A firm rents glass-handling cells to window and furniture makers, a few months at a time. It needs a six-axis robot arm with a vacuum gripper that takes upright sheets from racks on any side and lays them flat on a conveyor. Hirers program it badly, run it into its limits and work it two shifts a day among water mist and glass splinters, which must stay out of bearings and grease.

Between hires a fork-lift moves the unit. If an axis overruns its travel, only pieces that a fitter can renew on site may suffer. After a drive is changed, the arm must be set to zero there without measuring equipment. If power or air fails, the arm stays up and the sheet stays held. The control cabinet, with amplifiers and stop circuit, comes separately.

The maker is a medium-sized machine builder with machining, welding, painting and assembly. It buys from foundries, forges, moulders, sheet-metal and gear shops, and makers of drives and electronics.

| Target | Value |
|---|---|
| Units a year | 400 |
| Payload, gripper included | 20 kg |
| Heaviest sheet | 14 kg |
| Reach, turning axis to wrist centre | at least 1,500 mm |
| Wrist height, 1,200 mm from the turning axis | 500 to 1,750 mm above floor |
| Headings | all round, no dead sector |
| Speeds, axes 1 to 6 | 190, 205, 210, 400, 360, 610 °/s |
| Repeatability | ±0.3 mm |
| Mass without cabinet | at most 800 kg |
| Footprint | at most 1,100 mm square |
| Lifting forks | 140 × 50 mm, 560 mm between centres |
| Floor anchors | four M20 on a 900 mm square |
| Tool face | ISO 9409-1-63-4-M6 |
| Supply | 200 V three-phase, air at 6 bar |

**Design reasoning**

**What the sheet asks of each axis**

I number the axes J1 to J6 from the floor. Links of 770 and 805 mm on a shoulder 150 mm off the turning axis reach 1,725 mm. The worst static case is the arm level and straight with 20 kg. With estimated link masses, J2 must hold 9.81 × (40 × 0.40 + 35 × 0.79 + 23 × 1.33 + 5 × 1.6 + 20 × 1.77) ≈ 1,150 N·m. J3 holds 9.81 × (23 × 0.56 + 5 × 0.83 + 20 × 1.0) ≈ 360 N·m.

At the wrist, the glass lies 193 mm beyond the J5 axis and 78 mm off the J6 axis, so 208 mm from the crossing. A 15.6 kg sheet gives 32 N·m there, and the gripper about 6 more.

**How high to stand**

At 1,200 mm out, the wrist can rise 1,174 mm above the shoulder. With the arm's base on the floor, the shoulder is at 465 mm and the wrist stops at 1,639 mm, short of 1,750. A pedestal of 345 mm lifts the limit to 1,984 mm and leaves room for fork openings of 170 × 96 mm at 556 mm centres. It is a welded S235 box. Its two ribs run beside the robot's feet, clear of the forks. The top is faced, reamed and tapped after welding, because welding distorts it.

**An arm that the forearm can pass**

An upper arm in the forearm's plane is simple and symmetrical, but the two collide when folded. With J3 at −163°, their centre lines are only 300 × sin 17° = 88 mm apart at 300 mm from the elbow, while their half widths add up to more than 120. An arm that holds the elbow from both sides has to straddle a housing 340 mm deep over its cap. So the arm stands to one side. Its shank begins 112 mm from the forearm's plane, and the fork needs about 103 as it rolls.

The arm is a hollow A356 casting. At its waist, about 133 × 87 mm with walls of 11 to 14 mm and taken as a square-cornered box, J2's peak gives 3,000 N·m / 156,000 mm³ ≈ 19 MPa. The forearm tube, Ø112 × 98, sees 1,000 N·m / 57,000 mm³ ≈ 18 MPa at J3's peak.

**Cables through the joints**

Cables looped outside would snag on racks. J1 and J3 therefore have hollow cycloidal reducers, each driven by a motor beside the axis through a spur pair. J4 has a hollow strain-wave unit. Acetal liners with bell mouths guide the loose, greased cables through bores of 40, 28 and 23 mm. A 4 mm line is still drawn outside, from base to forearm; it must go in too.

J2 needs the most torque. A solid reducer with its motor on the axis avoids another gear pair, but blocks the middle. The harness leaves the turret through a tunnel and a covered duct, and enters the arm from outside on the J2 axis, through a seal.

At J1 the shorter of the two harnesses twists 180° over 545 mm, or 330°/m. J4 is harder: 270° over 660 mm, about 410°/m. The air hose there is the piece to watch.

**Drives, axis by axis**

| Axis | Motor | Ratio | Motor speed | Rated / peak output |
|---|---|---|---|---|
| J1 | 2 kW | 139 | 4,400 rpm | 700 / 2,100 N·m |
| J2 | 3 kW | 145.6 | 4,970 rpm | 1,110 / 3,000 N·m |
| J3 | 1.5 kW | 122 | 4,290 rpm | 400 / 1,000 N·m |
| J4 | 400 W | 73.9 | 4,920 rpm | 60 / 180 N·m |
| J5 | 400 W | 100 | 6,000 rpm | 50 / 96 N·m |
| J6 | 400 W | 50 | 5,080 rpm | 33 / 73 N·m |

J2's static load is slightly above its rating. Full stretch with full load may be passed through, but not held on the motor; the brake holds it.

J5 and J6 could be driven from the elbow through concentric shafts, but these would fill the forearm where the tool's cable and hose must pass. Their motors lie across the fork and drive toothed belts under side covers. At 615 and 525 mm from the elbow, they add only 9.81 × 1.7 × 1.14 = 19 N·m to J3. A mitre pair on the J5 axis turns J6's drive into the wrist.

J2's carrier is held by sixteen M10 screws. At about 45 kN each, their heads would press on bare aluminium with more than 400 MPa, so a 4 mm steel ring lies beneath them. J3 has one too.

**Stops that give way first**

A fixed 32 mm post in the path of a 28 mm dog at 176 mm radius costs 2 × asin(30/176) ≈ 20° of heading. Instead, J1's dog swings a lever about the post, which lets J1 turn 180° each way. The lever's pin meets the end of a pocket one degree later. In a crash at speed, lever and post should bend and be renewed; about ½ × 182 × 3.32² ≈ 1,000 J may come, and whether the base's pocket survives it has to be worked out.

J2 runs into one of two mild steel tubes, Ø20 × 2. The drive's 3,000 / 0.136 = 22 kN loads the 113 mm² wall to 195 MPa, but the arm's weight adds up to 8 kN at the forward stop: 265 MPa, above yield, so the wall must be worked out too. In a crash the tube should fold at about 33 kN over 37 mm, which takes 1,200 J. At full reach, load and speed the masses above bring about 920 J, and gravity up to 300 more: 1,220 J, more than the tube takes. It must be longer, its stroke worked out with the rotor's energy and the drive's push until cut-off added, and proved by a crash test, which costs J2 some travel. Past 140° the arm can meet the pedestal. Its rib therefore meets the forward tube at 112°, which leaves 28°, or 66 mm at the tube, for folding.

J3 has a 20 mm pin in a polyurethane bush. Its drive puts 1,000 / 0.128 = 7.8 kN on it, or about 100 MPa in bending. In a crash with full load and speed, the masses beyond J3 bring ½ × (23 × 0.56² + 5 × 0.83² + 20 × 1.0²) × 3.67² ≈ 206 J. Over the bush's 5 mm that means 41 kN on average, and 41,000 / (20 × 28) × (4 + 6 × 10 / 28) ≈ 450 MPa at the mouth of the pin's hole, which crushes the cast housing. J3 needs a folding tube too, at the price of a few degrees.

**Holding the sheet**

Four 120 mm cups stand on an aluminium frame. At −65 kPa they hold about 2,700 N, or 1,350 N in shear with friction of 0.5 and 540 N with 0.2 on wet glass, against 153 N for 15.6 kg. Hanging glass needs twice its load, acceleration included. Cups of 84 mm would hold only 260 N when wet, less than the 275 N that a 14 kg sheet needs at rest. The larger ones weigh about 0.4 kg more in all, and allow 540 / 2 / 15.6 − 9.81 = 7.5 m/s². The controller must keep every move with glass within that; whether a stop on the brakes stays below it has to be tested. The ejector has a latching suction valve and a non-return valve, so neither lost power nor lost air releases the glass at once. All cups share one vacuum circuit and switch, so one leaking cup stops the move, but can also drop the sheet; two circuits have to be worked out.

**Making 400 a year**

Die-casting tools are hard to justify at 400 sets, and weldments would not give the curved, hollow housings. Twelve kinds of housing and cover are sand cast in A356, with 3 mm of stock on machined faces. The base is ductile iron, since its weight loads no axis. Shafts, hubs and carriers are turned. Spur gears are hobbed and case hardened. The bottom lid, pulley washers and brackets are laser cut. Motors, reducers, bearings, seals, belts and mitre gears are bought.

**Assembly and work on site**

The pedestal is welded and anchored first. Turret and J1 drive go on the base, and the base on the pedestal. J2, the upper arm and the duct follow, then the elbow with J3 and J4, then the finished forearm with its wrist. The harnesses part at plugs in the base and under the elbow's cap, so the forearm comes off without cutting wires. The connector panel comes out with its leads in service loops. Each joint has a 6 mm slot on both of its sides, and one key enters both at zero.

**Check against the brief**

- 400 a year: the processes suit it.
- Payload 20 kg: not shown yet at the 1,500 mm asked, where J2 holds at most 9.81 × (40 × 0.40 + 35 × 0.79 + 23 × 1.17 + 5 × 1.38 + 20 × 1.54) ≈ 1,060 of its rated 1,110 N·m, with the upper arm level. The link masses are estimates and must be weighed; heavier ones need a larger J2 motor. At the full 1,725 mm its motor cannot hold it continuously.
- Sheet of 14 kg: met; the four cups hold 540 N on wet glass, and twice its weight is 2 × 14 × 9.81 = 275 N. A stop on the brakes is to be tested. The arm can carry it; 15.6 kg remain beside a gripper of about 4.4 kg.
- Reach: met, 1,725 mm.
- Wrist height: met; up to 1,984 mm, and 500 mm needs J2 near 59° and J3 near −92°.
- Headings: met, ±180°.
- Upright to flat: met at 1,200 mm out, where J5 needs 61° for the lowest upright sheet and −73° to lay one flat at 1,100 mm above the floor.
- Speeds: to be tested; J5 needs 6,000 rpm from its motor.
- Repeatability: to be tested. J1's 0.16 mm of gear backlash becomes 0.16 / 87 / 36.75 × 1,725 = 0.09 mm at the wrist.
- Mass: not proved; 704 kg by estimate, and about 740 with the pedestal's plates at full nominal size. The first unit must be weighed, and its floor plate thinned if it passes 800.
- Footprint: met, 1,000 mm square.
- Forks, anchors, tool face and supply: met; openings of 170 × 96 mm at 556, M20 on 900 mm, four M6 on 63 mm, 200 V motors, ejector from 4.5 to 6 bar.
- Overrun: J1 to be worked out and tested. Missed on J3, whose bush is too thin for a crash, on J2, whose tubes take too little both ways, and on J4, J5 and J6, which have only the controller's limits. J4, J5 and J6 need renewable stops, whose room and lost range have to be worked out.
- Zero on site: slots drawn; the key isn't in the model yet, and its fit has to be set.
- Lost power or air: brakes and valves provide for it; holding time to be tested.
- Two shifts a day: not shown; the life of reducers, bearings, belts and J4's hose has to be worked out.
- Mist and splinters: to be tested. Lip seals guard J4, J6, the duct and J5's right side; J1, J2, J3 and J5's left rely on the reducers' own, which must be specified.

Slim joints have a price. At J2's peak, J1's main bearing sees an estimated 3,200 N·m, above the 2,450 allowed at every start, though below the momentary 4,900. J4's sees about 730 against 580 at J3's peak. The controller must keep J2's peak for emergency stops, and J3's under 1,000 × 580 / 730 ≈ 790 N·m unless the reducer's maker allows more.

Pedestal and gripper also narrow the ranges: J2 ends at 110°, and J5 stays between −75° and +70°. The conduit that winds round the wrist is a wearing part.

**Open points**

The model below is still without these:

- J2's longer tubes: they hold up release.
- J3's folding tube: no release without it, since a crash would spoil the elbow housing.
- Stops on J4, J5 and J6: these too, since hirers will run into them.
- The key for setting zero, a way inside for the 4 mm line, and a second vacuum circuit.

design.py (build123d, millimetres) builds the pieces and their assembly, and ends with product, the parts list, where each made piece names the folder of its shop programs. Its other words: bodies: what moves as one, the first standing still; joins: how the copies of a body hold; joints: a tree, each at 0 in the pose drawn; stops: copies that meet at the end of a range; couples: gears, screws, belts and cables; followers: pushed along until they touch; cables: drawn only; order: each copy with the way it comes from, and how far; show: about six seconds of the product at work; stands: false if it is held, hung or bolted down; mounted: what a wall, door or bench holds; pushed: stays until it is moved on; yearly: how many are made in a year; spec: the ratings, loads, sizes and flows of such a product; drives: what moves each axis; tools: tool points with their payload; harnesses: wires and cables with their ends, holds and runs, cut to length. Part 1 of 5:

FILE: design.py
"""Six-axis 20 kg robot on a welded pedestal, with a four-cup gripper for glass."""

import math
from bisect import bisect
from collections import defaultdict
from functools import cache, partial
from itertools import accumulate
from typing import NamedTuple

from build123d import *


# ---------------------------------------------------------------- kinds of feature

PITCH = {3: 0.5, 4: 0.7, 5: 0.8, 6: 1, 8: 1.25, 10: 1.5, 12: 1.75, 14: 1, 16: 2, 20: 1.5}  # M14 and M20 are the fine threads of bulkhead unions and cable glands
CLEARANCE = {3: 3.4, 4: 4.5, 5: 5.5, 6: 6.6, 8: 9, 10: 11, 12: 13.5, 16: 18, 20: 22}
COUNTERBORE = {4: 8, 5: 9.5, 6: 11, 8: 15, 10: 18, 12: 20, 16: 40}
PLUG_LENGTH = 8
LEAD = 0.5  # lead-in chamfer of seats, spigots and shaft ends
SLIP = 0.04  # a spigot is so much under its seat
JOURNAL_GRIP, SEAT_PLAY = 0.012, 0.012  # a bearing is pressed on its k5 journal (half as tight under 30), and then slides into its H7 seat
FLOAT = 0.3  # axial room of a bearing's outer ring
GAUGE = 6  # thickness of the key that sets an axis to zero
TIGHT = 0.065  # a crush tube is so much over its hole
LINER_PLAY = 0.2  # an acetal liner is so much under its bore
PIN_GRIP, BOSS_GRIP = 0.03, 0.07  # the hole of a pin that nothing else holds is reamed so much under; that of a stop pin in aluminium
PIN_PLAY = 0.03  # a piece that slides onto two dowels at once has its holes reamed so much over
STOCK = 3  # machining stock on castings
DRAFT = math.tan(math.radians(2))
X, Y, Z = Vector(1, 0, 0), Vector(0, 1, 0), Vector(0, 0, 1)
CENTRE = [(0, 0)]
ON_FACE = (Align.CENTER, Align.CENTER, Align.MIN)


class Holes(NamedTuple):
    """Like holes that go down from a face. A counterbore stands on that face, sink high."""
    face: Plane
    spots: list
    d: float
    depth: float
    kind: str = "drilled"
    through: bool = True
    screw: int = 0
    sink: float = 0
    pitch: float = 0
    passage: float = 0  # how deep the drill of a port goes


class Recess(NamedTuple):
    """A seat or pocket that stands on its floor: round about one corner, or rounded about several."""
    floor: Plane
    corners: list
    radius: float
    depth: float
    lead: float = 0


class Turned(NamedTuple):
    """A round piece along Z: (diameter, z) points of its outside and of its bore."""
    outside: list
    inside: list = []
    mouths: tuple = ()  # radii of the bore's first and last stretch, if these are arcs


def face(way, at, x=0, y=0, z=0):
    """The plane that looks along an axis and crosses it at that coordinate."""
    origin = Vector(x, y, z) + Vector(*(abs(v) for v in way)) * at
    return Plane(origin, x_dir=Y if way.X else X, z_dir=way)


def polar(radius, angle):
    return radius * math.cos(math.radians(angle)), radius * math.sin(math.radians(angle))


def circle(d, count, first=None):
    """Evenly spaced spots, the first half a pitch off the X axis."""
    return [polar(d / 2, (180 / count if first is None else first) + 360 * k / count) for k in range(count)]


def grid(length, width, x=0, y=0):
    return [(x + u * length / 2, y + v * width / 2) for u, v in ((1, 1), (-1, 1), (-1, -1), (1, -1))]


def tapped(plane, spots, screw, depth, through=False, pitch=None):
    return Holes(plane, spots, screw, depth, "tapped", through, screw, pitch=pitch or PITCH[screw])


def grease_port(plane, spots, screw, passage):
    """A short fine thread for a DIN 906 taper plug; only the drill goes on through the wall."""
    return tapped(plane, spots, screw, PLUG_LENGTH + 4, pitch=1)._replace(passage=passage)


def drain_port(plane, screw, passage):
    """A grease port in a rough cast face: its plug sits deeper."""
    return grease_port(plane, CENTRE, screw, passage)._replace(depth=2 * PLUG_LENGTH)


def clear(plane, spots, screw, depth, sink=0):
    return Holes(plane, spots, CLEARANCE[screw], depth, screw=screw, sink=sink)


def reamed(plane, spots, d, depth, through=True):
    return Holes(plane, spots, d, depth, "reamed", through)


def seat(floor, d, depth, lead=LEAD):
    return Recess(floor, CENTRE, d / 2, depth, lead)


def pocket(floor, length, width, radius, depth):
    return Recess(floor, grid(length - 2 * radius, width - 2 * radius), radius, depth)


def zero_slot(plane, angle, start, end, depth):
    """A radial slot in a face. Those on the two sides of a joint take one key when the axis is at zero."""
    return Recess(plane.offset(-depth), [polar(start, angle), polar(end, angle)], GAUGE / 2, depth)


def steps(start, *lands):
    """Points of a stepped profile: each land is (diameter, the z where it ends)."""
    begins = [start, *(end for _, end in lands)]
    return [point for (d, end), begin in zip(lands, begins) for point in ((d, begin), (d, end))]


def bell_mouthed(outside, bore, *mouths):
    """A sleeve whose bore opens on an arc at each end, as far as its wall allows."""
    ends = []
    for (d, z), radius, way in zip((outside[0], outside[-1]), mouths, (1, -1)):
        rise = min(radius, (d - bore) / 2 - 2 * LEAD)
        ends += [(bore + 2 * rise, z), (bore, z + way * math.sqrt(rise * (2 * radius - rise)))][::way]
    return Turned(outside, ends, mouths)


# ---------------------------------------------------------------- axes

PEDESTAL_HEIGHT = 345
SHOULDER_OUT, SHOULDER_UP = 150, 465
UPPER_ARM, FOREARM, WRIST = 770, 805, 95
POSE = {"J1": 90, "J2": -13.4, "J3": -139.7, "J4": 9, "J5": 50, "J6": -5}
# The bare arm's ranges. J2 ends early, so that its forward tube can fold before +140, where the arm could meet the pedestal.
# The controller's zones keep this cell's tooling clear: J5 between -75 and +70
# for the gripper, and J6 within half a turn while J5 is under -40, where the frame would nip the wound conduit
LIMITS = {"J1": (-180, 180), "J2": (-105, 110), "J3": (-163, 150), "J4": (-270, 270), "J5": (-145, 145), "J6": (-360, 360)}

# From the turret on, each link's X points along it and its Z to the robot's right.
BASE_AT = Pos(0, 0, PEDESTAL_HEIGHT)
TURRET_AT = BASE_AT * Rot(Z=90 - POSE["J1"]) * Rot(X=90)
ARM_AT = TURRET_AT * Pos(SHOULDER_OUT, SHOULDER_UP) * Rot(Z=90 - POSE["J2"])
ELBOW_AT = ARM_AT * Pos(UPPER_ARM, 0) * Rot(Z=POSE["J3"])
FOREARM_AT = ELBOW_AT * Rot(X=POSE["J4"])
WRIST_AT = FOREARM_AT * Pos(FOREARM, 0) * Rot(Z=POSE["J5"])
TOOL_AT = WRIST_AT * Rot(X=POSE["J6"]) * face(X, WRIST).location

# ---------------------------------------------------------------- bought drives


class Motor(NamedTuple):
    """An AC servo motor: flange at z = 0, shaft toward +Z, sockets toward +Y."""
    name: str
    frame: float
    length: float
    pilot: float
    bolts: float
    screw: int
    flange: float
    shaft: float
    shoulder: float
    reach: float
    end_screw: int
    grams: float


class Cycloid(NamedTuple):
    """A cycloidal reducer: output face at z = 0, input toward +Z. Bolt circles are (diameter, count, screw)."""
    name: str
    ratio: float
    outer: float
    spigot: float
    carrier: float
    hollow: float
    levels: tuple  # where the case begins, the screws bear, the flange ends, the spigot ends and the carrier ends
    case_bolts: tuple
    carrier_bolts: tuple
    face_seal: float  # bore of the O-ring in the output face
    grams: tuple  # case, carrier, input


class Spur(NamedTuple):
    module: float
    pinion: int
    gear: int

    @property
    def centres(self):
        return self.module * (self.pinion + self.gear) / 2


MOTORS = {
    "J1": Motor("AC servo motor 200 V 2 kW 6.37 N m", 100, 205, 95, 115, 8, 10, 19, 8, 45, 6, 6300),
    "J2": Motor("AC servo motor 200 V 3 kW 9.55 N m", 130, 230, 110, 145, 8, 12, 22, 8, 55, 6, 10500),
    "J3": Motor("AC servo motor 200 V 1.5 kW 4.77 N m", 100, 180, 95, 115, 8, 10, 16, 8, 45, 6, 5400),
    "Wrist": Motor("AC servo motor 200 V 400 W 1.27 N m", 60, 124, 50, 70, 4, 6, 14, 6, 30, 5, 1700),
}
CYCLOIDS = {
    "J1": Cycloid("hollow cycloidal reducer 100C, 980 N m", 36.75, 250, 199, 160, 60, (8, 20, 48, 64, 66), (228, 12, 10), (124, 9, 12), 96, (8800, 9800, 900)),
    "J2": Cycloid("cycloidal reducer 125N, 1225 N m", 145.6, 221, 186, 160, 42, (12, 32, 56, 72, 78), (203, 12, 10), (130, 16, 10), 96, (3950, 9650, 300)),
    "J3": Cycloid("hollow cycloidal reducer 40C, 400 N m", 36.57, 190, 152, 124, 43, (10, 22, 42, 56, 58), (172, 12, 8), (100, 8, 10), 75, (3000, 5350, 450)),
}
SPURS = {"J1": Spur(2, 23, 87), "J3": Spur(1.5, 23, 77), "J4": Spur(1, 44, 65)}
BACKLASH = 0.08  # off the teeth of each spur gear
SLEEVES = {"J1": (70, 94, 92, 122.5), "J3": (50, 72, 75, 98.5)}  # input sleeve: diameter, bolt circle, gear face, end
KEYS = {12: (4, 7.8), 14: (5, 9.3), 16: (5, 10.3), 19: (6, 12.3), 22: (6, 13.8), 36: (6, 19.8)}  # DIN 6885 by shaft: width, top of the hub's keyway
KEY_LENGTH = 10
END_WASHERS = {5: (5.5, 18, 2), 6: (6.4, 30, 3)}  # each spans a hub's bore and clamps it on its shaft; by screw: bore, outside, thickness
END_SCREWS = {5: 10, 6: 14}  # length by screw
BEARINGS = {"688": (8, 16, 5), "6803": (17, 26, 5), "6808": (40, 52, 7), "6809": (45, 58, 7), "6810": (50, 65, 7), "6814": (70, 90, 10)}
LIP_SEALS = {"J1": (55, 72, 8), "J3": (40, 52, 7), "J4": (120, 150, 12), "J5": (45, 55, 4), "J6": (56, 72, 7), "Duct": (130, 150, 10)}
CORD = 3  # O-rings on the reducers' spigots
THIN_CORD, CORD_GROOVE = 2, (1.5, 2.7)  # O-rings on the output faces and the guide tubes; depth and width of their grooves
CIRCLIPS = {12: (11.5, 1.1, 1, 15.5), 40: (37.5, 1.85, 1.75, 43.5)}  # DIN 471 by shaft: diameter and width of the groove, thickness, outside
ROLL_UNIT = "hollow strain wave reducer size 32, 50:1, with crossed roller bearing"
ROLL_CASE_BOLTS, ROLL_OUT_BOLTS, ROLL_DOWEL = circle(132, 12), circle(84, 12), circle(84, 1)
WAVE_RATIOS = {"J4": 50, "J5": 100, "J6": 50}
WAVE_TORQUES = {"J5": (52, 107), "J6": (33, 73)}  # N m rated and repeated peak
WAVE_OUTER, WAVE_SPIGOT, WAVE_OUTPUT, WAVE_PILOT, WAVE_RECESS = 93, 72, 50, 22, 60  # cup units of J5 and J6
WAVE_FLANGE, WAVE_LENGTH, WAVE_HUB = 28, 38, (23, 35)
WAVE_CASE_CIRCLE = 82
WAVE_CASE_BOLTS, WAVE_OUT_BOLTS, WAVE_DOWEL = circle(WAVE_CASE_CIRCLE, 8), circle(30, 8), [(21, 0)]
MITRE_MODULE, MITRE_TEETH, MITRE_TOE, MITRE_BACK = 1.5, 20, 11.5, 26
BRACKET_SHEET, BRACKET_WIDTH, BRACKET_FOOT, BRACKET_BAR, BRACKET_HEIGHT, BRACKET_FINGER = 2, 24, 17, 28, 36, 10
BRACKET_SPOTS = [(12, -6), (12, 6)]
BRACKET_HOLES = clear(face(Z, BRACKET_SHEET), BRACKET_SPOTS, 4, BRACKET_SHEET)
# A stay holds each end of the conduit's loop so that it points away from the wrist
STAY_SHEET, STAY_WIDTH, STAY_HEEL, STAY_FOOT, STAY_TAB, STAY_ANGLE = 4, 32, 8, 26, 38, 45
STAY_HOLES = clear(face(Z, STAY_SHEET), [(0, 8), (0, -8)], 5, STAY_SHEET)
STAY_SLOPE = Pos(STAY_FOOT, 0, 2 * STAY_SHEET) * Rot(Y=-STAY_ANGLE) * Pos(0, 0, -STAY_SHEET)
STAY_TAP = tapped(Plane(STAY_SLOPE * Pos(STAY_TAB - 10, 0)), CENTRE, 6, STAY_SHEET, True)
DOWELS = {4: 10, 6: 16, 8: 20, 12: 28}  # length by diameter
STOP_PIN, STOP_PIN_LENGTH, STOP_PIN_DEPTH, BUFFER, BUFFER_LENGTH = 20, 45, 28, 30, 16  # end stop of J3
BUFFER_BORE = STOP_PIN - 0.5  # stretched over its pin
OVERRUN = 2  # degrees from the end of J2's and J3's range to the stop
CRUSH, CRUSH_BORE, CRUSH_REACH, CRUSH_SEAT, CRUSH_HEAD = 20, 16, 60, 5, 4
CRUSH_TUBE = Turned(steps(0, (CRUSH + TIGHT, CRUSH_SEAT + CRUSH_REACH)), steps(0, (CRUSH_BORE, CRUSH_SEAT + CRUSH_REACH - CRUSH_HEAD), (0, CRUSH_SEAT + CRUSH_REACH)))


def bolts(pattern):
    return circle(*pattern[:2])


def journal(size):
    bore = BEARINGS[size][0]
    return bore + (JOURNAL_GRIP if bore > 30 else JOURNAL_GRIP / 2)


def bearing_bore(size):
    return BEARINGS[size][1] + SEAT_PLAY


def dowel_spot(unit):
    """Between two of the carrier's screws."""
    return [(unit.carrier_bolts[0] / 2, 0)]


def dowel_slot(plane, unit, depth=11):
    """The pilot centres a carrier; its dowel only sets the angle, and has room toward the axis and away from it."""
    ((x, y),) = dowel_spot(unit)
    return Recess(plane.offset(-depth), [(x - 1, y), (x + 1, y)], (8 + SLIP) / 2, depth)


def striker_span(at, half, first, last):
    """The angles between which a rib stays clear of a stop that swings from first to last about it, and reaches half to each side."""
    return at + last + half + OVERRUN, at + first - half - OVERRUN + 360


def crush_seat(mouth, way):
    return seat(Plane(mouth, x_dir=Z, z_dir=way).offset(-CRUSH_SEAT), CRUSH, CRUSH_SEAT)


def bracket_taps(origin, foot, up):
    return tapped(Plane(origin, x_dir=foot, z_dir=up), BRACKET_SPOTS, 4, 8)


# ---------------------------------------------------------------- pedestal

FLOOR_SIDE, FLOOR_THICK, FLOOR_CORNER, EAR_THICK = 1000, 40, 40, 22
TOP_SIDE, TOP_THICK, TOP_CORNER = 800, 22, 20
BOX_SIDE, BOX_WALL = 776, 10
WALL_HEIGHT = PEDESTAL_HEIGHT - FLOOR_THICK - TOP_THICK
FORK_SLOT, FORK_SLOT_HEIGHT, FORK_SLOT_AT = 170, 96, 278
ANCHOR_PITCH, FOOT_PITCH = 900, 276
ANCHOR_HOLES = clear(face(Z, EAR_THICK), grid(ANCHOR_PITCH, ANCHOR_PITCH), 20, EAR_THICK)
EAR_POCKETS = [pocket(face(Z, EAR_THICK, x, y), 190, 190, 55, FLOOR_THICK - EAR_THICK) for x, y in grid(960, 960)]
TOP_TAPS = tapped(face(Z, TOP_THICK), grid(FOOT_PITCH, FOOT_PITCH), 16, TOP_THICK, True)
WALL_HOLES = Holes(face(Z, BOX_WALL), [(-295, 198), (295, 198)], 18, BOX_WALL)
FLOOR_HOLES = Holes(face(Z, FLOOR_THICK), grid(966, 560), 10, FLOOR_THICK)
SEAT_DOWELS = reamed(face(Z, TOP_THICK), circle(320, 2, 45), 12, DOWELS[12] / 2, False)
RIB_AT, RIB_HEIGHT = FOOT_PITCH / 2 + 22, 240  # beside the feet, clear of the forks

# ---------------------------------------------------------------- base (Z up, connector box toward -Y)

BASE_HEIGHT, BASE_DECK, BASE_WALL = 178, 150, 15
BASE_PROFILE = [(288, -STOCK), (274, 166), (266, 176), (254, BASE_HEIGHT)]
FOOT_THICK = 22
FOOT_ROWS = [(-STOCK, 195, 27, 108), (FOOT_THICK + 2, 195, 25, 105)]  # z, reach of the tip's centre, its radius, half width at the axis
WEB_ROWS = [(18, 168, 24, 100), (28, 146, 24, 99), (48, 130, 24, 97), (85, 118, 24, 94), (130, 106, 24, 90)]
BOX_WIDTH, BOX_BACK, BOX_FRONT, NECK_WIDTH = 336, -240, -146, 226
PANEL_HEIGHT, PANEL_MIDDLE, PANEL_THICK = 160, 83, 4
PANEL_FACE = face(-Y, BOX_BACK, z=PANEL_MIDDLE)
PANEL_SPOTS = [*grid(318, 144), *grid(100, 144), (-159, 0), (159, 0)]
BOTTOM_LID, LID_SEAT, PLATE_SHEET = 250, 9, 4
J1_OUTPUT = 174
POST_AT, POST_FACE, POST_BOSS = -226, 179, 32
POST_COLLAR, POST_HEAD = (30, 30), (24, 69)  # diameter and top
POST, POST_DEPTH = 20, 16
RIDGE_ROWS = [(-STOCK, 153, 44), (BASE_HEIGHT, 146, 30)]  # z, reach and width of the ridge that carries the J1 zero slot
# The turret's dog swings a lever about the post. A degree past each half turn, the lever's pin meets the end of a greased pocket under its foot.
# The lever bears the drive's 16 kN; a crash bends it and the post, and both are renewed.
DOG_ROOT, DOG_REACH, DOG_HEAD, DOG_OVERRUN = 129, 176, 28, 1  # its round head pushes on the lever's flank
LEVER_HUB, LEVER_HEIGHT = 32, 25
LEVER_FOOT, LEVER_SOLE, LEVER_TOE = 3, [(3.5, -8), (8, -3.5), (17, 25), (1.5, 60)], 8.5  # thickness, half of the corners and their radius
LEVER_NOSE, LEVER_REACH, LEVER_PIN, LEVER_PIN_LENGTH, LEVER_PIN_AT, LEVER_PIN_DEPTH, LEVER_PLAY = 16, 60, 16, 35, 30, 20, 0.3
DOG_AT_STOP = Vector(*polar(DOG_REACH, DOG_OVERRUN - 90)) - Vector(0, POST_AT)
LEVER_TAPER = math.degrees(math.asin((LEVER_HUB - LEVER_NOSE) / 2 / LEVER_REACH))
LEVER_SWING = round(math.degrees(math.atan2(DOG_AT_STOP.X, DOG_AT_STOP.Y) + math.asin((LEVER_HUB + DOG_HEAD) / 2 / DOG_AT_STOP.length)) - LEVER_TAPER, 1)
LEVER = {"bore": reamed(face(-Z, 0), CENTRE, POST, LEVER_HEIGHT), "pin": reamed(face(-Z, 0, y=LEVER_PIN_AT), CENTRE, LEVER_PIN - PIN_GRIP, LEVER_PIN_DEPTH, False)}
PIN_POCKET, PIN_SWING = LEVER_PIN_LENGTH - LEVER_PIN_DEPTH + 1, LEVER_SWING - math.degrees(LEVER_PLAY / LEVER_PIN_AT)
PIN_PATH = [polar(LEVER_PIN_AT, 90 - PIN_SWING), (0, LEVER_PIN_AT / math.cos(math.radians(PIN_SWING))), polar(LEVER_PIN_AT, 90 + PIN_SWING)]
TUBE_SEATS = {axis: LIP_SEALS[axis][0] + 2 * CORD_GROOVE[0] for axis in SLEEVES}
SUMP, SUMP_DEPTH, DRAIN_ANGLE, DRAIN_MOUTH = 84, 12, 80, 138  # the old grease leaves J1 under the reducer
DRAIN = drain_port(Plane((*polar(DRAIN_MOUTH, DRAIN_ANGLE), J1_OUTPUT - SUMP_DEPTH + 4), z_dir=(*polar(1, DRAIN_ANGLE), 0)), 10, DRAIN_MOUTH - SUMP / 2 + 1)
NAME_PLATE, NAME_SHEET, NAME_FACE = (48, 46), 1, face(Z, BASE_HEIGHT - 1, -132, -201)
NAME_HOLES = clear(face(Z, NAME_SHEET), grid(38, 36), 3, NAME_SHEET)
BASE = {
    "sole": pocket(face(-Z, 0, y=-38), 370, 420, 10, STOCK + 1),
    "back": pocket(PANEL_FACE, 370, 210, 10, STOCK + 1),
    "lid seat": seat(face(-Z, LID_SEAT), BOTTOM_LID + 2, LID_SEAT, 0),
    "deck": seat(face(-Z, BASE_DECK), 156, STOCK + 1, 0),
    "pilot": seat(face(Z, J1_OUTPUT), CYCLOIDS["J1"].carrier, BASE_HEIGHT - J1_OUTPUT),
    "tube bore": seat(face(-Z, J1_OUTPUT - SUMP_DEPTH + 1), TUBE_SEATS["J1"], J1_OUTPUT - SUMP_DEPTH + 1 - BASE_DECK),
    "sump": seat(face(Z, J1_OUTPUT - SUMP_DEPTH), SUMP, SUMP_DEPTH, 0),
    "J1 zero slot": zero_slot(face(Z, BASE_HEIGHT), 0, 125, 150, 5),
    "pin pocket": Recess(face(Z, POST_FACE - PIN_POCKET, y=POST_AT), PIN_PATH, LEVER_PIN / 2 + LEVER_PLAY, PIN_POCKET),
    "post face": seat(face(Z, POST_FACE, y=POST_AT), POST_BOSS + 4, STOCK + 1, 0),
    "post seat": seat(face(Z, POST_FACE - POST_DEPTH, y=POST_AT), POST, POST_DEPTH),
    "feet": clear(face(Z, FOOT_THICK), grid(FOOT_PITCH, FOOT_PITCH), 16, FOOT_THICK, 14),
    "carrier screws": clear(face(-Z, BASE_DECK), bolts(CYCLOIDS["J1"].carrier_bolts), 12, J1_OUTPUT - BASE_DECK),
    "dowel slot": dowel_slot(face(Z, J1_OUTPUT), CYCLOIDS["J1"]),
    "lid taps": tapped(face(-Z, LID_SEAT), circle(234, 4), 5, 10),
    "seat dowels": reamed(face(-Z, 0), [(x, -y) for x, y in SEAT_DOWELS.spots], 12 + PIN_PLAY, SEAT_DOWELS.depth + 1, False),
    "tube taps": tapped(face(-Z, BASE_DECK), circle(69, 3), 4, 6.5),
    "name plate taps": tapped(NAME_FACE, NAME_HOLES.spots, 3, 6),
    "spare tap": tapped(face(Z, BASE_HEIGHT - 1), [(118, -182)], 6, 10),
    "ridge tap": tapped(face(Z, BASE_HEIGHT), [(139, 9)], 4, 10),
    "panel taps": tapped(PANEL_FACE, PANEL_SPOTS, 5, 11),
    "post tap": tapped(face(Z, POST_FACE - POST_DEPTH, y=POST_AT), CENTRE, 12, 17, True),
}
BOTTOM_LID_HOLES = clear(face(Z, PLATE_SHEET), BASE["lid taps"].spots, 5, PLATE_SHEET)
BASE_BRACKETS = {name: bracket_taps((x, 62, 0), X * math.copysign(1, x), -Z)._replace(depth=PLATE_SHEET, through=True) for name, x in (("waist", -22), ("base", 22))}
SOCKET_SPOTS = [(-92, -4), (10, -4)]
SOCKET_CUTOUT, SOCKET_SCREWS = (35, 86), (32, 103)  # heavy-duty connector, size 16B
INLET_SPOT, BLANK_SPOTS, EARTH_SPOT = (132, 52), [(92, -50), (132, -50)], (-41, 50)
BAR_SPOT, BAR_SIZE, BAR_WAYS = (-58, -10), (9, 90, 8), [8 * k - 28 for k in range(8)]  # earth bar
BAR_HOLES = clear(face(Z, BAR_SIZE[2]), [(0, -39), (0, 39)], 4, BAR_SIZE[2])
BOARD_SIZE, BOARD_CORNER, BOARD_SPOT, BOARD_THICK, STANDOFF = (92, 66), 2, (84, 0), 1.6, 8
BOARD_HOLES = Holes(face(Z, BOARD_THICK), grid(82, 56), 3.2, BOARD_THICK, screw=3)
CELL_HOLDER = (-26, -20)  # its plus pin
CELL_PEGS = Holes(face(Z, BOARD_THICK, *CELL_HOLDER), [(2.75, 6), (49.25, -6)], 2.65, BOARD_THICK)
PANEL = {
    "screws": clear(face(Z, PANEL_THICK), PANEL_SPOTS, 5, PANEL_THICK),
    "socket taps": tapped(face(Z, PANEL_THICK), [p for spot in SOCKET_SPOTS for p in grid(*SOCKET_SCREWS, *spot)], 4, PANEL_THICK, True),
    "ports": tapped(face(Z, PANEL_THICK), [INLET_SPOT, *BLANK_SPOTS], 14, PANEL_THICK, True),
    "board taps": tapped(face(Z, PANEL_THICK, *BOARD_SPOT), BOARD_HOLES.spots, 3, PANEL_THICK, True),
    "earth tap": tapped(face(Z, PANEL_THICK), [EARTH_SPOT], 4, PANEL_THICK, True),
    "bar taps": tapped(face(Z, PANEL_THICK, *BAR_SPOT), BAR_HOLES.spots, 4, PANEL_THICK, True),
}
STOP_POST = Turned(steps(-POST_DEPTH - 16, (12, -POST_DEPTH - 4), (9.4, -POST_DEPTH), (POST - 2 * SLIP, LEVER_HEIGHT + LEVER_PLAY), POST_COLLAR, POST_HEAD))
POST_FLATS = (19, POST_HEAD[1] - 12, 13)  # across, from, high
SKIRT_RIM = (127, 150)  # radii of the turret's skirt, which carries dog and pointer
SKIRT_MIDDLE = sum(SKIRT_RIM) / 2
DOG_WIDTH, DOG_FOOT, DOG_THICK = 110, 12, 30  # the foot lies in the skirt
DOG_NECK = [(DOG_ROOT, DOG_HEAD / 2), (155, DOG_HEAD / 2), (DOG_REACH, 6)]
DOG_HOLES = clear(face(Z, DOG_FOOT), [polar(SKIRT_MIDDLE, s * 10) for s in (1, -1)], 10, DOG_FOOT)
DOG_DOWELS = reamed(face(Z, DOG_FOOT), [polar(SKIRT_MIDDLE, s * 18) for s in (1, -1)], 12.1, DOG_FOOT)  # they only take the blow
POINTER_WIDTH, POINTER_THICK = 70, 28
POINTER = {
    "J1 zero slot": zero_slot(face(Z, POINTER_THICK), 0, *SKIRT_RIM, 4),
    "screws": clear(face(Z, 10), [polar(SKIRT_MIDDLE, s * 10.5) for s in (1, -1)], 6, 10, POINTER_THICK - 10),
    "dowels": reamed(face(Z, POINTER_THICK), [polar(SKIRT_MIDDLE, s * 5) for s in (1, -1)], 6 + PIN_PLAY, POINTER_THICK),
}

# ---------------------------------------------------------------- turret (Y up)

SKIRT, J1_FLANGE, J1_ROOF, J1_MOTOR_FACE = 210, J1_OUTPUT + CYCLOIDS["J1"].levels[2], 286, 313
RING_PROFILE = [(300, SKIRT - STOCK), (304, 222), (303, 246), (292, 274), (262, 296), (200, 307), (120, 311)]
J2_FACE, J2_MOTOR_FACE = 60, 4
J2_OUTPUT = J2_FACE + CYCLOIDS["J2"].levels[2]
PLATE_PROFILE = [(290, -6), (299, 0), (295, J2_FACE - 4), (290, J2_FACE - 1), (232, J2_FACE - 1), (228, J2_FACE + STOCK)]
PLATE_BORE = [(101, -12), (100, 0), (102, 29), (162, 29), (164, 45), (178, 45), (180, J2_FACE + 6)]
PLATE_GROOVE = Turned([(280, -90), (268, 20), (252, 30)], [(184, -90), (196, 20), (212, 30)])
LIP_ANGLE, LIP_SLOPE, LIP_LOW = 55, 22, 30  # the lip round the motor falls away toward the front and top
LIP_FACE = Plane(Pos(SHOULDER_OUT, SHOULDER_UP) * Rot(Z=LIP_ANGLE) * Pos(PLATE_PROFILE[1][0] / 2, 0, LIP_LOW) * Rot(Y=-LIP_SLOPE))
PILLAR_ROWS = [(228, -60, 140, -96, 104, 2.2), (262, -40, 186, -80, 92, 2.5), (300, 0, 224, -48, 68, 3.2), (330, 30, 250, -24, 57, 4), (372, 60, 276, -10, 55, 4.5), (410, 90, 286, -5, 52, 4), (450, 120, 282, -3, 48, 4)]
DOME_ROWS = [(-142, 292, 330, -10, 24, 2.4), (-134, 280, 352, -26, 60, 2.5), (-112, 272, 372, -40, 92, 2.7), (-70, 270, 386, -46, 110, 3), (-10, 270, 390, -46, 108, 3), (40, 272, 376, -42, 80, 3), (75, 285, 345, -24, 44, 2.6)]
DOME_ROOM_ROWS = [(-118, 318, 350, -16, 40, 2.6), (-100, 313, 364, -30, 72, 3), (-65, 311, 375, -36, 88, 3.5), (-10, 311, 379, -36, 88, 3.5), (22, 311, 372, -34, 72, 3.5), (42, 314, 356, -24, 48, 3)]
TUNNEL_AT, TUNNEL_END, TUNNEL_BORE = (14, 325), 216, 58
TUNNEL_PROFILE = [(100, 40), (90, TUNNEL_END + STOCK)]
TUNNEL_SPOTS, TUNNEL_DOWELS = circle(74, 4), circle(74, 2)
HATCH_AT, HATCH_FACE, HATCH_BORE, HATCH_OUTER = -68, 391, 56, 84
J1_PAD = (144, 238, 170)  # width, underside and reach of the motor's pad
# J2's stop block lies in a notch of the shoulder plate. Each tube is tangent to the rib's path halfway through its stroke
BLOCK_ANGLE, BLOCK_RADII, BLOCK_WIDTH, BLOCK_FOOT, BLOCK_HEIGHT, BLOCK_CORNER = 140, (125, 158), 82, 12, 41, 7
BLOCK_FACE = face(Z, J2_FACE - 1 - BLOCK_FOOT, SHOULDER_OUT, SHOULDER_UP).rotated((0, 0, BLOCK_ANGLE))
BLOCK_BOSS = [(-6, 158, 106), (0, 161, 112), (J2_FACE - 1, 159, 108)]  # z, reach and width
STRIKE_RADIUS, STRIKE_ANGLE, STRIKE_HEIGHT, HALF_STROKE = 136, 30, 28, 13
BLOCK_SEATS = [crush_seat(Vector(STRIKE_RADIUS, s * (HALF_STROKE - CRUSH_REACH), STRIKE_HEIGHT).rotate(Axis.Z, s * STRIKE_ANGLE), (Y * s).rotate(Axis.Z, s * STRIKE_ANGLE)) for s in (1, -1)]
BLOCK_HOLES = clear(face(Z, BLOCK_HEIGHT), [(139, -9.5), (139, 9.5)], 10, BLOCK_HEIGHT)
TURRET = {
    "skirt": seat(face(-Y, SKIRT), 320, STOCK + 1, 0),
    "J1 flange": seat(face(-Y, J1_FLANGE), 254, J1_FLANGE - SKIRT, 0),
    "J1 spigot": seat(face(-Y, J1_FLANGE + 20), CYCLOIDS["J1"].spigot, 20, 1),
    "J1 gear room": seat(face(-Y, J1_ROOF), 186, J1_ROOF - J1_FLANGE - 20, 0),
    "J1 bearing": seat(face(-Y, J1_ROOF + 10 + FLOAT), bearing_bore("6814"), 10 + FLOAT),
    "J1 relief": seat(face(-Y, J1_ROOF + 12), 84, 2 - FLOAT, 0),
    "J1 seal": seat(face(-Y, J1_ROOF + 20), *LIP_SEALS["J1"][1:]),
    "dog seat": pocket(face(-Y, SKIRT + DOG_FOOT, SKIRT_MIDDLE - 6), 72, DOG_WIDTH + 1, 11, DOG_FOOT),
    "J1 motor pad": pocket(face(Y, J1_MOTOR_FACE, z=-120), 156, 140, 11, 12),
    "J1 motor pilot": seat(face(Y, J1_MOTOR_FACE - 4, z=-SPURS["J1"].centres), MOTORS["J1"].pilot, 4),
    "J1 pinion room": seat(face(Y, 256, z=-SPURS["J1"].centres), 56, J1_MOTOR_FACE - 260, 0),
    "hatch": seat(face(Y, HATCH_FACE, HATCH_AT), HATCH_OUTER + 10, STOCK + 2, 0),
    "J2 flange": seat(face(Z, J2_FACE, SHOULDER_OUT, SHOULDER_UP), 236, STOCK + 1, 0),
    "J2 spigot": seat(face(Z, J2_FACE - 18, SHOULDER_OUT, SHOULDER_UP), CYCLOIDS["J2"].spigot, 18, 1),
    "J2 gear room": seat(face(Z, 26, SHOULDER_OUT, SHOULDER_UP), 170, J2_FACE - 44, 0),
    "J2 motor pad": seat(face(-Z, J2_MOTOR_FACE, SHOULDER_OUT, SHOULDER_UP), 204, 18, 0),
    "J2 motor pilot": seat(face(-Z, 27, SHOULDER_OUT, SHOULDER_UP), MOTORS["J2"].pilot, 27 - J2_MOTOR_FACE),
    "tunnel end": seat(face(Z, TUNNEL_END, *TUNNEL_AT), 100, STOCK + 1, 0),
    "block notch": pocket(Plane(BLOCK_FACE.location * Pos(BLOCK_RADII[0] + 24, 0)), 48 + SLIP, BLOCK_WIDTH + 3 * SLIP, BLOCK_CORNER - 0.5, BLOCK_FOOT + 1),
    "J2 zero slot": zero_slot(face(Z, J2_FACE, SHOULDER_OUT, SHOULDER_UP), 180, 116, 150, 4),
    "J1 case taps": tapped(face(-Y, J1_FLANGE), bolts(CYCLOIDS["J1"].case_bolts), 10, 20),
    "dog taps": tapped(face(-Y, SKIRT + DOG_FOOT), DOG_HOLES.spots, 10, 21),
    "dog dowels": reamed(face(-Y, SKIRT + DOG_FOOT), DOG_DOWELS.spots, 12 - PIN_GRIP, DOWELS[12] - DOG_FOOT, False),
    "pointer taps": tapped(face(-Y, SKIRT).rotated((0, -90, 0)), POINTER["screws"].spots, 6, 12),
    "pointer dowels": reamed(face(-Y, SKIRT).rotated((0, -90, 0)), POINTER["dowels"].spots, 6, DOWELS[6] / 2, False),
    "J1 motor taps": tapped(face(Y, J1_MOTOR_FACE, z=-SPURS["J1"].centres), circle(MOTORS["J1"].bolts, 4), 8, 17),
    "J1 grease": grease_port(face(Y, J1_MOTOR_FACE), [(-59, 61), (59, 61)], 10, J1_MOTOR_FACE - J1_ROOF + 1),
    "bracket": bracket_taps((70, J1_MOTOR_FACE, -100), -X, Y),
    "hatch taps": tapped(face(Y, HATCH_FACE, HATCH_AT), circle(70, 4), 5, 11.5),
    "J2 case taps": tapped(face(Z, J2_FACE, SHOULDER_OUT, SHOULDER_UP), bolts(CYCLOIDS["J2"].case_bolts), 10, 19),
    "stop taps": tapped(face(Z, J2_FACE - 1, SHOULDER_OUT, SHOULDER_UP), [polar(134, a) for a in (70, 60, 50, -70, -80)], 10, 14),
    "J2 motor taps": tapped(face(-Z, J2_MOTOR_FACE, SHOULDER_OUT, SHOULDER_UP), circle(MOTORS["J2"].bolts, 4), 8, 15),
    "J2 grease": grease_port(face(-Z, J2_MOTOR_FACE, SHOULDER_OUT, SHOULDER_UP), [(0, 76)], 10, 27 - J2_MOTOR_FACE),
    "duct taps": tapped(face(Z, TUNNEL_END, *TUNNEL_AT), TUNNEL_SPOTS, 6, 14),
    "duct dowels": reamed(face(Z, TUNNEL_END, *TUNNEL_AT), TUNNEL_DOWELS, 6, DOWELS[6] / 2, False),
    "block taps": tapped(BLOCK_FACE, BLOCK_HOLES.spots, 10, 22),
}
FIXTURE_SPOTS = [polar(135, angle) for angle in (30, 150, -50)]
FIXTURE_HOLES = [Holes(face(Y, 304), FIXTURE_SPOTS, COUNTERBORE[6], 40, through=False), clear(face(Y, 266), FIXTURE_SPOTS, 6, 266 - SKIRT)]
GLAND_SHEET, LEAD_CABLES = 6, {"motor": 12, "encoder": 4}  # each sheathed cable of J1 and J2 has a gland of its own
GLAND_PLATE = {
    "screws": clear(face(Z, GLAND_SHEET), TURRET["hatch taps"].spots, 5, GLAND_SHEET),
    "motor": tapped(face(Z, GLAND_SHEET), circle(31, 2, 180), 20, GLAND_SHEET, True),
    "encoder": tapped(face(Z, GLAND_SHEET), circle(41, 2, 90), 12, GLAND_SHEET, True, 1.5),
}

# The duct and its cover, about the J2 axis: a kidney of four arcs.
DUCT_FOOT = (TUNNEL_AT[0] - SHOULDER_OUT, TUNNEL_AT[1] - SHOULDER_UP)
DUCT_HEAD, DUCT_TAIL, DUCT_BACK, DUCT_THROAT = 76, 57, 205, 80  # radii
DUCT_HEIGHT, DUCT_FLOOR, DUCT_RIM, DUCT_NOSE, DUCT_MOUTH = 28, 8, 15, LIP_SEALS["Duct"][0], 104
DUCT_NOSE_END, DUCT_NOSE_ROOT, DUCT_LEAD = -20, -2, 1  # the seal's land
WEAR_SLEEVE = (DUCT_NOSE - 0.09, DUCT_NOSE + 0.6, 16)
DUCT_SPOTS = [(33, 60), (-52, 44), (-78, -44), (-144, -91), (-178, -166), (-112, -189), (-32, -164), (39, -96), (68, -8)]
DUCT_COVER_ROWS = [(0, -STOCK), (1.2, 5), (5, 11), (12, 22), (18, 35), (28, 43), (42, 45)]  # inset, z
DUCT_COVER_ROOM = [(15, -STOCK - 1), (16, 12), (19, 26), (24, 35), (32, 39), (44, 40)]
DUCT = {
    "rim": pocket(face(Z, DUCT_HEIGHT, -60, -60), 320, 320, 10, STOCK + 1),
    "foot": seat(face(-Z, 0, *DUCT_FOOT), 104, STOCK + 1, 0),
    "screws": clear(face(Z, DUCT_FLOOR, *DUCT_FOOT), TUNNEL_SPOTS, 6, DUCT_FLOOR, DUCT_HEIGHT),
    "dowels": reamed(face(-Z, 0, *DUCT_FOOT), TUNNEL_DOWELS, 6 + PIN_PLAY, DUCT_FLOOR + 2),
    "bracket pad": seat(face(Z, 16, -58, -76), 44, STOCK + 12, 0),
    "bracket": bracket_taps((-52, -82, 16), Y - X, Z),
    "cover taps": tapped(face(Z, DUCT_HEIGHT), DUCT_SPOTS, 5, 12),
}
DUCT_COVER = {"joint": pocket(face(-Z, 0, -60, -60), 320, 320, 10, STOCK + 1), "screws": clear(face(Z, 6), DUCT_SPOTS, 5, 6, 30)}

# ---------------------------------------------------------------- upper arm

# Rows: x, inner side, outer side, rear edge, front edge, fullness toward the front and toward the rear.
ARM_ROWS = [(-125, 150, 194, -14, 14, 3, 3), (-118, 138, 204, -42, 42, 4, 4), (-98, 130, 210, -78, 78, 5, 5), (-58, 124, 213, -111, 111, 6, 6), (0, 120, 214, -124, 126, 6, 5), (60, 116, 214, -104, 130, 6, 4), (140, 112, 214, -53, 129, 6, 4), (220, 114, 214, -31, 120, 6, 4), (290, 124, 216, -27, 111, 6, 4), (370, 138, 225, -28, 105, 6, 4), (470, 162, 246, -43, 100, 6, 4), (560, 178, 264, -67, 98, 6, 4), (640, 180, 274, -90, 99, 6, 5), (700, 168, 272, -104, 103, 6, 6), (770, 160, 244, -112, 112, 7, 7), (822, 155, 220, -99, 99, 6, 6), (858, 150, 202, -69, 69, 5, 5), (876, 150, 191, -37, 37, 4, 4), (882, 156, 183, -13, 13, 3, 3)]
ARM_WALL = 11
TIE_BAR_AT, TIE_BAR, TIE_BAR_SPAN = face(X, 540, z=220), 12, 44  # cast in the hollow between two posts, for the harness
ARM_SIDEWAYS = Plane((0, 0, 0), x_dir=X, z_dir=-Y)
ARM_FACE = 210
J3_FACE = 122
J3_OUTPUT = J3_FACE + CYCLOIDS["J3"].levels[2]
J3_ZERO = 150  # where the zero slots lie
J2_WEB, J3_WEB = J2_OUTPUT + 18, J3_OUTPUT + 14  # where the carriers' screws bear
SHOULDER_BARREL = [(244, J2_FACE + 2 - STOCK), (242, 176), (226, 192)]
ELBOW_BARREL = [(216, J3_FACE + 2 - STOCK), (216, 170), (200, 180)]
ELBOW_LEAN, ELBOW_COVER, ELBOW_MOUTH = 24, 172, 142
ELBOW_COVER_FACE = Plane((UPPER_ARM, 0, 235), x_dir=Y, z_dir=Z.rotate(Axis.Y, ELBOW_LEAN))
ELBOW_COVER_SPOTS = circle(157, 5, 52)
ACCESS_FACE = Plane((156, -31, ARM_FACE - 3), x_dir=X.rotate(Axis.Z, -11), z_dir=Z)
ACCESS_SPOTS, ACCESS_CORNER = [(42, 29), (-42, 39), (-42, -39), (42, -29)], 11
ARM_BOSSES = [(242, -28, 220), (554, 0, 268)]  # x, y and top of the pads for a user's cable clamps
ARM_SPARES = face(Z, 268, 640, -48)
CROWN_FACE = Plane(ELBOW_COVER_FACE.location * Pos(0, -100, 1))
J3_STOP_RADIUS, J3_STOP_ANGLE = 128, 5
J3_STOP = polar(J3_STOP_RADIUS, J3_STOP_ANGLE)
STOP_HALVES = {"J2": STRIKE_ANGLE + math.degrees(math.atan2(HALF_STROKE, STRIKE_RADIUS - CRUSH / 2)), "J3": math.degrees(math.asin(BUFFER / 2 / J3_STOP_RADIUS))}
STRIKERS = {  # ribs that meet the stops: (diameter, z) points and angles
    0: ([(236, J2_FACE + 3), (286, J2_FACE + 5), (285, 90), (236, 150)], striker_span(BLOCK_ANGLE, STOP_HALVES["J2"], *(limit - 90 for limit in LIMITS["J2"]))),
    UPPER_ARM: ([(208, J3_FACE + 3), (270, J3_FACE + 5), (269, 144), (208, 156)], striker_span(J3_STOP_ANGLE, STOP_HALVES["J3"], *LIMITS["J3"])),
}
# Grease goes in on the motor's side of J2 and J3, and the old grease leaves beyond each reducer, through a sump and a drilling in the arm's web
J2_SUMP, J3_WELL = 84, 30
ARM_DRAINS = [drain_port(face(Y, mouth, x, z=z), 8, mouth - end) for x, z, mouth, end in ((0, J2_OUTPUT + 9, 123, J2_SUMP / 2 - 2), (UPPER_ARM, J3_OUTPUT + 7, 111, J3_WELL + 3))]
FACE_TAPS = tapped(face(Z, ARM_FACE - 2), [polar(89, -109), polar(89, -124)], 4, 10)
RING_SHEET, RING_WIDTH = 4, 17  # steel rings between the carriers' screws and the casting
ARM = {
    "J2 rim": seat(face(-Z, J2_FACE + 2), 280, STOCK + 1, 0),
    "J2 web": seat(face(-Z, J2_OUTPUT - 4), 190, STOCK + 1, 0),
    "J2 pilot": seat(face(-Z, J2_OUTPUT), CYCLOIDS["J2"].carrier, 4),
    "J3 rim": seat(face(-Z, J3_FACE + 2, UPPER_ARM), 232, STOCK + 1, 0),
    "J3 web": seat(face(-Z, J3_OUTPUT - 4, UPPER_ARM), 158, STOCK + 1, 0),
    "J3 pilot": seat(face(-Z, J3_OUTPUT, UPPER_ARM), CYCLOIDS["J3"].carrier, 4),
    "J2 sump": seat(face(-Z, J2_OUTPUT + 11), J2_SUMP, 11, 0),

    "J3 sump": Recess(face(-Z, J3_OUTPUT + 2, UPPER_ARM), [(0, -TUBE_SEATS["J3"] / 2), (0, -J3_WELL)], 5.5, 2),
    "J3 well": seat(face(-Z, J3_OUTPUT + 10, UPPER_ARM, J3_WELL), 9, 8, 0),
    "duct face": seat(face(Z, ARM_FACE - 2), 166, 8, 0),
    "duct bore": seat(face(Z, ARM_FACE - 12), *LIP_SEALS["Duct"][1:]),
    "J2 way": seat(face(Z, 186), 147.5, ARM_FACE - 198, 0),
    "J2 screw face": seat(face(Z, J2_WEB), 147.5, STOCK + 1, 0),
    "J3 screw face": seat(face(Z, J3_WEB, UPPER_ARM), 120, 72, 0),
    "tube bore": seat(face(Z, J3_OUTPUT - 1, UPPER_ARM), TUBE_SEATS["J3"], J3_WEB - J3_OUTPUT + 1),
    "access seat": Recess(ACCESS_FACE, ACCESS_SPOTS, ACCESS_CORNER + 1, 9),
    "bracket pad": seat(face(Z, 134, 156, -31), 46, STOCK + 1, 0),
    "cover seat": seat(ELBOW_COVER_FACE, ELBOW_COVER + 4, 14, 0),
    "J2 zero slot": zero_slot(face(-Z, J2_FACE + 2), -90, 112, 124, 5),
    "J3 zero slot": zero_slot(face(-Z, J3_FACE + 2, UPPER_ARM), -J3_ZERO, 98, 110, 5),
    "crown face": seat(CROWN_FACE, 14, 10, 0),
    **{f"spare face {k}": seat(Plane(ARM_SPARES.location * Pos(*spot)), 16, 7, 0) for k, spot in enumerate(circle(30, 2, 0), 1)},
    "crown tap": tapped(CROWN_FACE, CENTRE, 6, 10),
    **{f"screw face {k}": seat(Plane(FACE_TAPS.face.location * Pos(*spot)), 15, 8, 0) for k, spot in enumerate(FACE_TAPS.spots, 1)},
    "face taps": FACE_TAPS,
    "spare taps": tapped(ARM_SPARES, circle(30, 2, 0), 5, 5),
    "J2 screws": clear(face(Z, J2_WEB), bolts(CYCLOIDS["J2"].carrier_bolts), 10, J2_WEB - J2_OUTPUT),
    "J2 dowel slot": dowel_slot(face(-Z, J2_OUTPUT), CYCLOIDS["J2"]),
    "J3 screws": clear(face(Z, J3_WEB, UPPER_ARM), bolts(CYCLOIDS["J3"].carrier_bolts), 10, J3_WEB - J3_OUTPUT),
    "J3 dowel slot": dowel_slot(face(-Z, J3_OUTPUT, UPPER_ARM), CYCLOIDS["J3"]),
    "access taps": tapped(ACCESS_FACE, ACCESS_SPOTS, 5, 12),
    "cover taps": tapped(ELBOW_COVER_FACE, ELBOW_COVER_SPOTS, 5, 10),
    "bracket": bracket_taps((156, -18, 134), -Y, Z),
    "earth tap": tapped(face(Z, 134, 156, -40.5), CENTRE, 4, 8),
    "tube taps": tapped(face(Z, J3_WEB, UPPER_ARM), circle(54, 3), 4, 9),
    **{f"boss {k}": pocket(face(Z, top, x, y), 34, 78, 16, STOCK + 1) for k, (x, y, top) in enumerate(ARM_BOSSES, 1)},
    **{f"boss taps {k}": tapped(face(Z, top, x, y), [(0, -20), (0, 20)], 6, 10) for k, (x, y, top) in enumerate(ARM_BOSSES, 1)},
}
ACCESS_HOLES = clear(face(Z, PLATE_SHEET), ACCESS_SPOTS, 5, PLATE_SHEET)
ELBOW_COVER_PROFILE = [(ELBOW_COVER, -STOCK), (ELBOW_COVER - 1, 5), (158, 9), (120, 13), (60, 15.5), (20, 16)]
ELBOW_COVER_ROOM = [(ELBOW_MOUTH, -STOCK - 1), (134, 3), (116, 7.5), (60, 10), (20, 10.5)]
ELBOW_LID = {"joint": seat(face(-Z, 0), 180, STOCK + 1, 0), "screws": clear(face(Z, 4), ELBOW_COVER_SPOTS, 5, 4, 10)}

# ---------------------------------------------------------------- elbow housing

# Rows: z, middle x, middle y, half length, half height, fullness. The crown behind the pad is nearly an ellipse.
CAP_FACE, ELBOW_DECK, J3_FLOOR, J4_FACE, J4_FLANGE = -118, 44, 73, 174, 140
J4_SEAL = J4_FACE - LIP_SEALS["J4"][2]
J4_ZERO = (270, 83, 88)
ELBOW_WAIST = (0, -12, -24, 130, 139, 2.6)
ELBOW_RIM = (CAP_FACE - STOCK, -12, -24, 127.5, 136.5, 2.6)
ELBOW_ROWS = [ELBOW_WAIST, (40, -11, -23, 127, 136.5, 2.55), (70, -7, -14, 120, 126, 2.3), (98, -2, -4, 112, 115, 2.08), (J3_FACE + STOCK, 0, 0, 108, 108, 2)]
ELBOW_WALL, CROWN_FULLNESS = 13, 2.1
NOSE_ROWS = [(5, -136, 111, -78, 104, 2.8), (45, -132, 116, -80, 110, 2.7), (95, -118, 110, -82, 106, 2.4), (135, -98, 97, -83, 95, 2.1), (J4_FACE + STOCK, -85, 85, -84, 84, 2)]
LUG_ROWS = [(128, -2, 24, -1, 120, 3), (144, 2, 24, -1, 110, 3), (162, 8, 22, -1, 90, 2.5)]
STOP_BOSS = [(44, 80), (38, J3_FACE + STOCK)]
# The pad for a user's equipment is two faced rails. Beyond it a straight brow runs on to the rim, and steps down to the cap.
PAD_TOP, PAD_MIDDLE, PAD_LENGTH, PAD_ROOT, RAIL_AT, RAIL_WIDTH = 122, 9, 116, 90, 36, 22
BROW, BROW_CORNER = [(-46, 80), (70, 62), (47, 111), (-40, 104)], 8
BROW_ROOM = [(-20, 80), (58, 64), (43, 102), (-20, 96)]
J3_MOTOR_ANGLE, J4_MOTOR_ANGLE = -105, -74
J3_MOTOR_SPOT = polar(SPURS["J3"].centres, J3_MOTOR_ANGLE)
J4_MOTOR_SPOT = polar(SPURS["J4"].centres, J4_MOTOR_ANGLE)
CASE_AT, CASE_LENGTH, CASE_LID, CASE_FOOT, CASE_EARS = 44, 26, 14, 10, (62, -54)  # J4 gear case
POST_SPOTS = [(CASE_AT + CASE_LENGTH / 2, y) for y in CASE_EARS]
RING_DOWEL = (8.4, 12, 10)  # round each of the gear case's two screws
CAP_ROWS = [(0, 0, 2.6, -STOCK), (1.5, 6, 2.7, 24), (5, 14, 3, 56), (15, 16, 3.1, 81), (38, 14, 2.9, 95), (78, 10, 2.6, 100)]  # inset, further fall of the top, fullness of the forehead, z
CAP_ROOM = [(13, 0, 2.6, -STOCK - 1), (14, 6, 2.7, 28), (15.5, 14, 2.95, 60), (22, 16, 3.1, 77), (42, 14, 2.9, 89), (78, 10, 2.6, 94)]
CAP_X, CAP_Y = ELBOW_RIM[1:3]
CAP_RING = [(66, 119), (-66, 119), (-60, -114.5), (65, -118), (-121, 0), (121, 0)]
CAP_SPOTS = [(CAP_X + x, y - CAP_Y) for x, y in CAP_RING]
ELBOW = {
    "J3 flange": seat(face(Z, J3_FACE), 230, STOCK + 5, 0),
    "J3 spigot": seat(face(Z, J3_FACE - 16), CYCLOIDS["J3"].spigot, 16, 1),
    "J3 gear room": seat(face(Z, 94), 134, J3_FACE - 16 - 94, 0),
    "J3 bearing": seat(face(Z, J3_FLOOR - 7 - FLOAT), bearing_bore("6810"), 7 + FLOAT),
    "J3 relief": seat(face(Z, J3_FLOOR - 9), 60, 2 - FLOAT, 0),
    "J3 seal": seat(face(Z, J3_FLOOR - 16), *LIP_SEALS["J3"][1:]),
    "stop face": seat(face(Z, J3_FACE, *J3_STOP), BUFFER + 14, STOCK + 1, 0),
    "spare face": seat(face(Z, 90, 108, 49), 13, 10, 0),
    "J3 zero slot": zero_slot(face(Z, J3_FACE), J3_ZERO, 100, 114, 4),
    "rim": pocket(face(-Z, CAP_FACE, CAP_X, CAP_Y), 300, 320, 10, STOCK + 1),
    "J3 motor pad": pocket(face(-Z, ELBOW_DECK, *J3_MOTOR_SPOT), 103, 103, 14, STOCK + 1),
    "deck": pocket(face(-Z, ELBOW_DECK, -20, 28), 100, 72, 14, STOCK + 1),
    "bracket pad": pocket(face(-Z, ELBOW_DECK, -80, 8), 46, 34, 11, STOCK + 1),
    "J3 motor pilot": seat(face(-Z, ELBOW_DECK + 4, *J3_MOTOR_SPOT), MOTORS["J3"].pilot, 4),
    "J3 pinion room": seat(face(-Z, 98, *J3_MOTOR_SPOT), 42, 94 - ELBOW_DECK, 0),
    **{f"post {k}": seat(face(-Z, CASE_FOOT, *spot), 25, STOCK + 1, 0) for k, spot in enumerate(POST_SPOTS, 1)},
    "nose": seat(face(X, J4_FACE), 180, STOCK + 1, 0),
    "J4 seal": seat(face(X, J4_SEAL), *LIP_SEALS["J4"][1:], 1),
    "J4 flange": seat(face(X, J4_FLANGE), 144, J4_SEAL - J4_FLANGE),
    "J4 spigot": seat(face(X, J4_FLANGE - 14), 115, 14),
    "J4 zero slot": zero_slot(face(X, J4_FACE), *J4_ZERO, 6),
    "stop pin": reamed(face(Z, J3_FACE), [J3_STOP], STOP_PIN - BOSS_GRIP, STOP_PIN_DEPTH, False),
    "spare tap": tapped(face(Z, 90, 108, 49), CENTRE, 6, 10),
    "J3 case taps": tapped(face(Z, J3_FACE), bolts(CYCLOIDS["J3"].case_bolts), 8, 17),
    "J3 motor taps": tapped(face(-Z, ELBOW_DECK, *J3_MOTOR_SPOT), circle(MOTORS["J3"].bolts, 4), 8, 17),
    "fixture holes": tapped(face(-Z, ELBOW_DECK), [(-44, -34), (22, -50)], 8, 13)._replace(passage=J3_FLOOR - ELBOW_DECK + 1),  # sealed for good after machining
    "post taps": tapped(face(-Z, CASE_FOOT), [(x, -y) for x, y in POST_SPOTS], 8, 22.5),
    "post dowels": reamed(face(-Z, CASE_FOOT), [(x, -y) for x, y in POST_SPOTS], RING_DOWEL[1], RING_DOWEL[2] / 2, False),
    "bracket": bracket_taps((-83, 0, ELBOW_DECK), Y, -Z),
    "cap taps": tapped(face(-Z, CAP_FACE), CAP_SPOTS, 5, 12),
    "J4 case taps": tapped(face(X, J4_FLANGE), ROLL_CASE_BOLTS, 5, 11),
}
PAD = {"rails": pocket(face(Y, PAD_TOP, PAD_MIDDLE), PAD_LENGTH + 10, 2 * RAIL_AT + RAIL_WIDTH + 10, 1, STOCK + 1), "taps": tapped(face(Y, PAD_TOP, PAD_MIDDLE), grid(PAD_LENGTH - 20, 2 * RAIL_AT), 6, 10)}
J3_INLET = drain_port(face(-X, -123.5, z=J3_FLOOR + 11), 10, 28.5)  # from outside, into the gear room
CAP = {"joint": pocket(face(-Z, 0, CAP_X, -CAP_Y), 300, 320, 10, STOCK + 1), "screws": clear(face(Z, 10), CAP_SPOTS, 5, 10)}
CAP_NOTCHES = [seat(face(Z, 10, CAP_X + x * 1.02, y * 1.02 - CAP_Y), 20, 72, 0) for x, y in CAP_RING]
CASE_SPOTS = [(-27, 31), (27, 31), (-13, -69), (27, -83)]
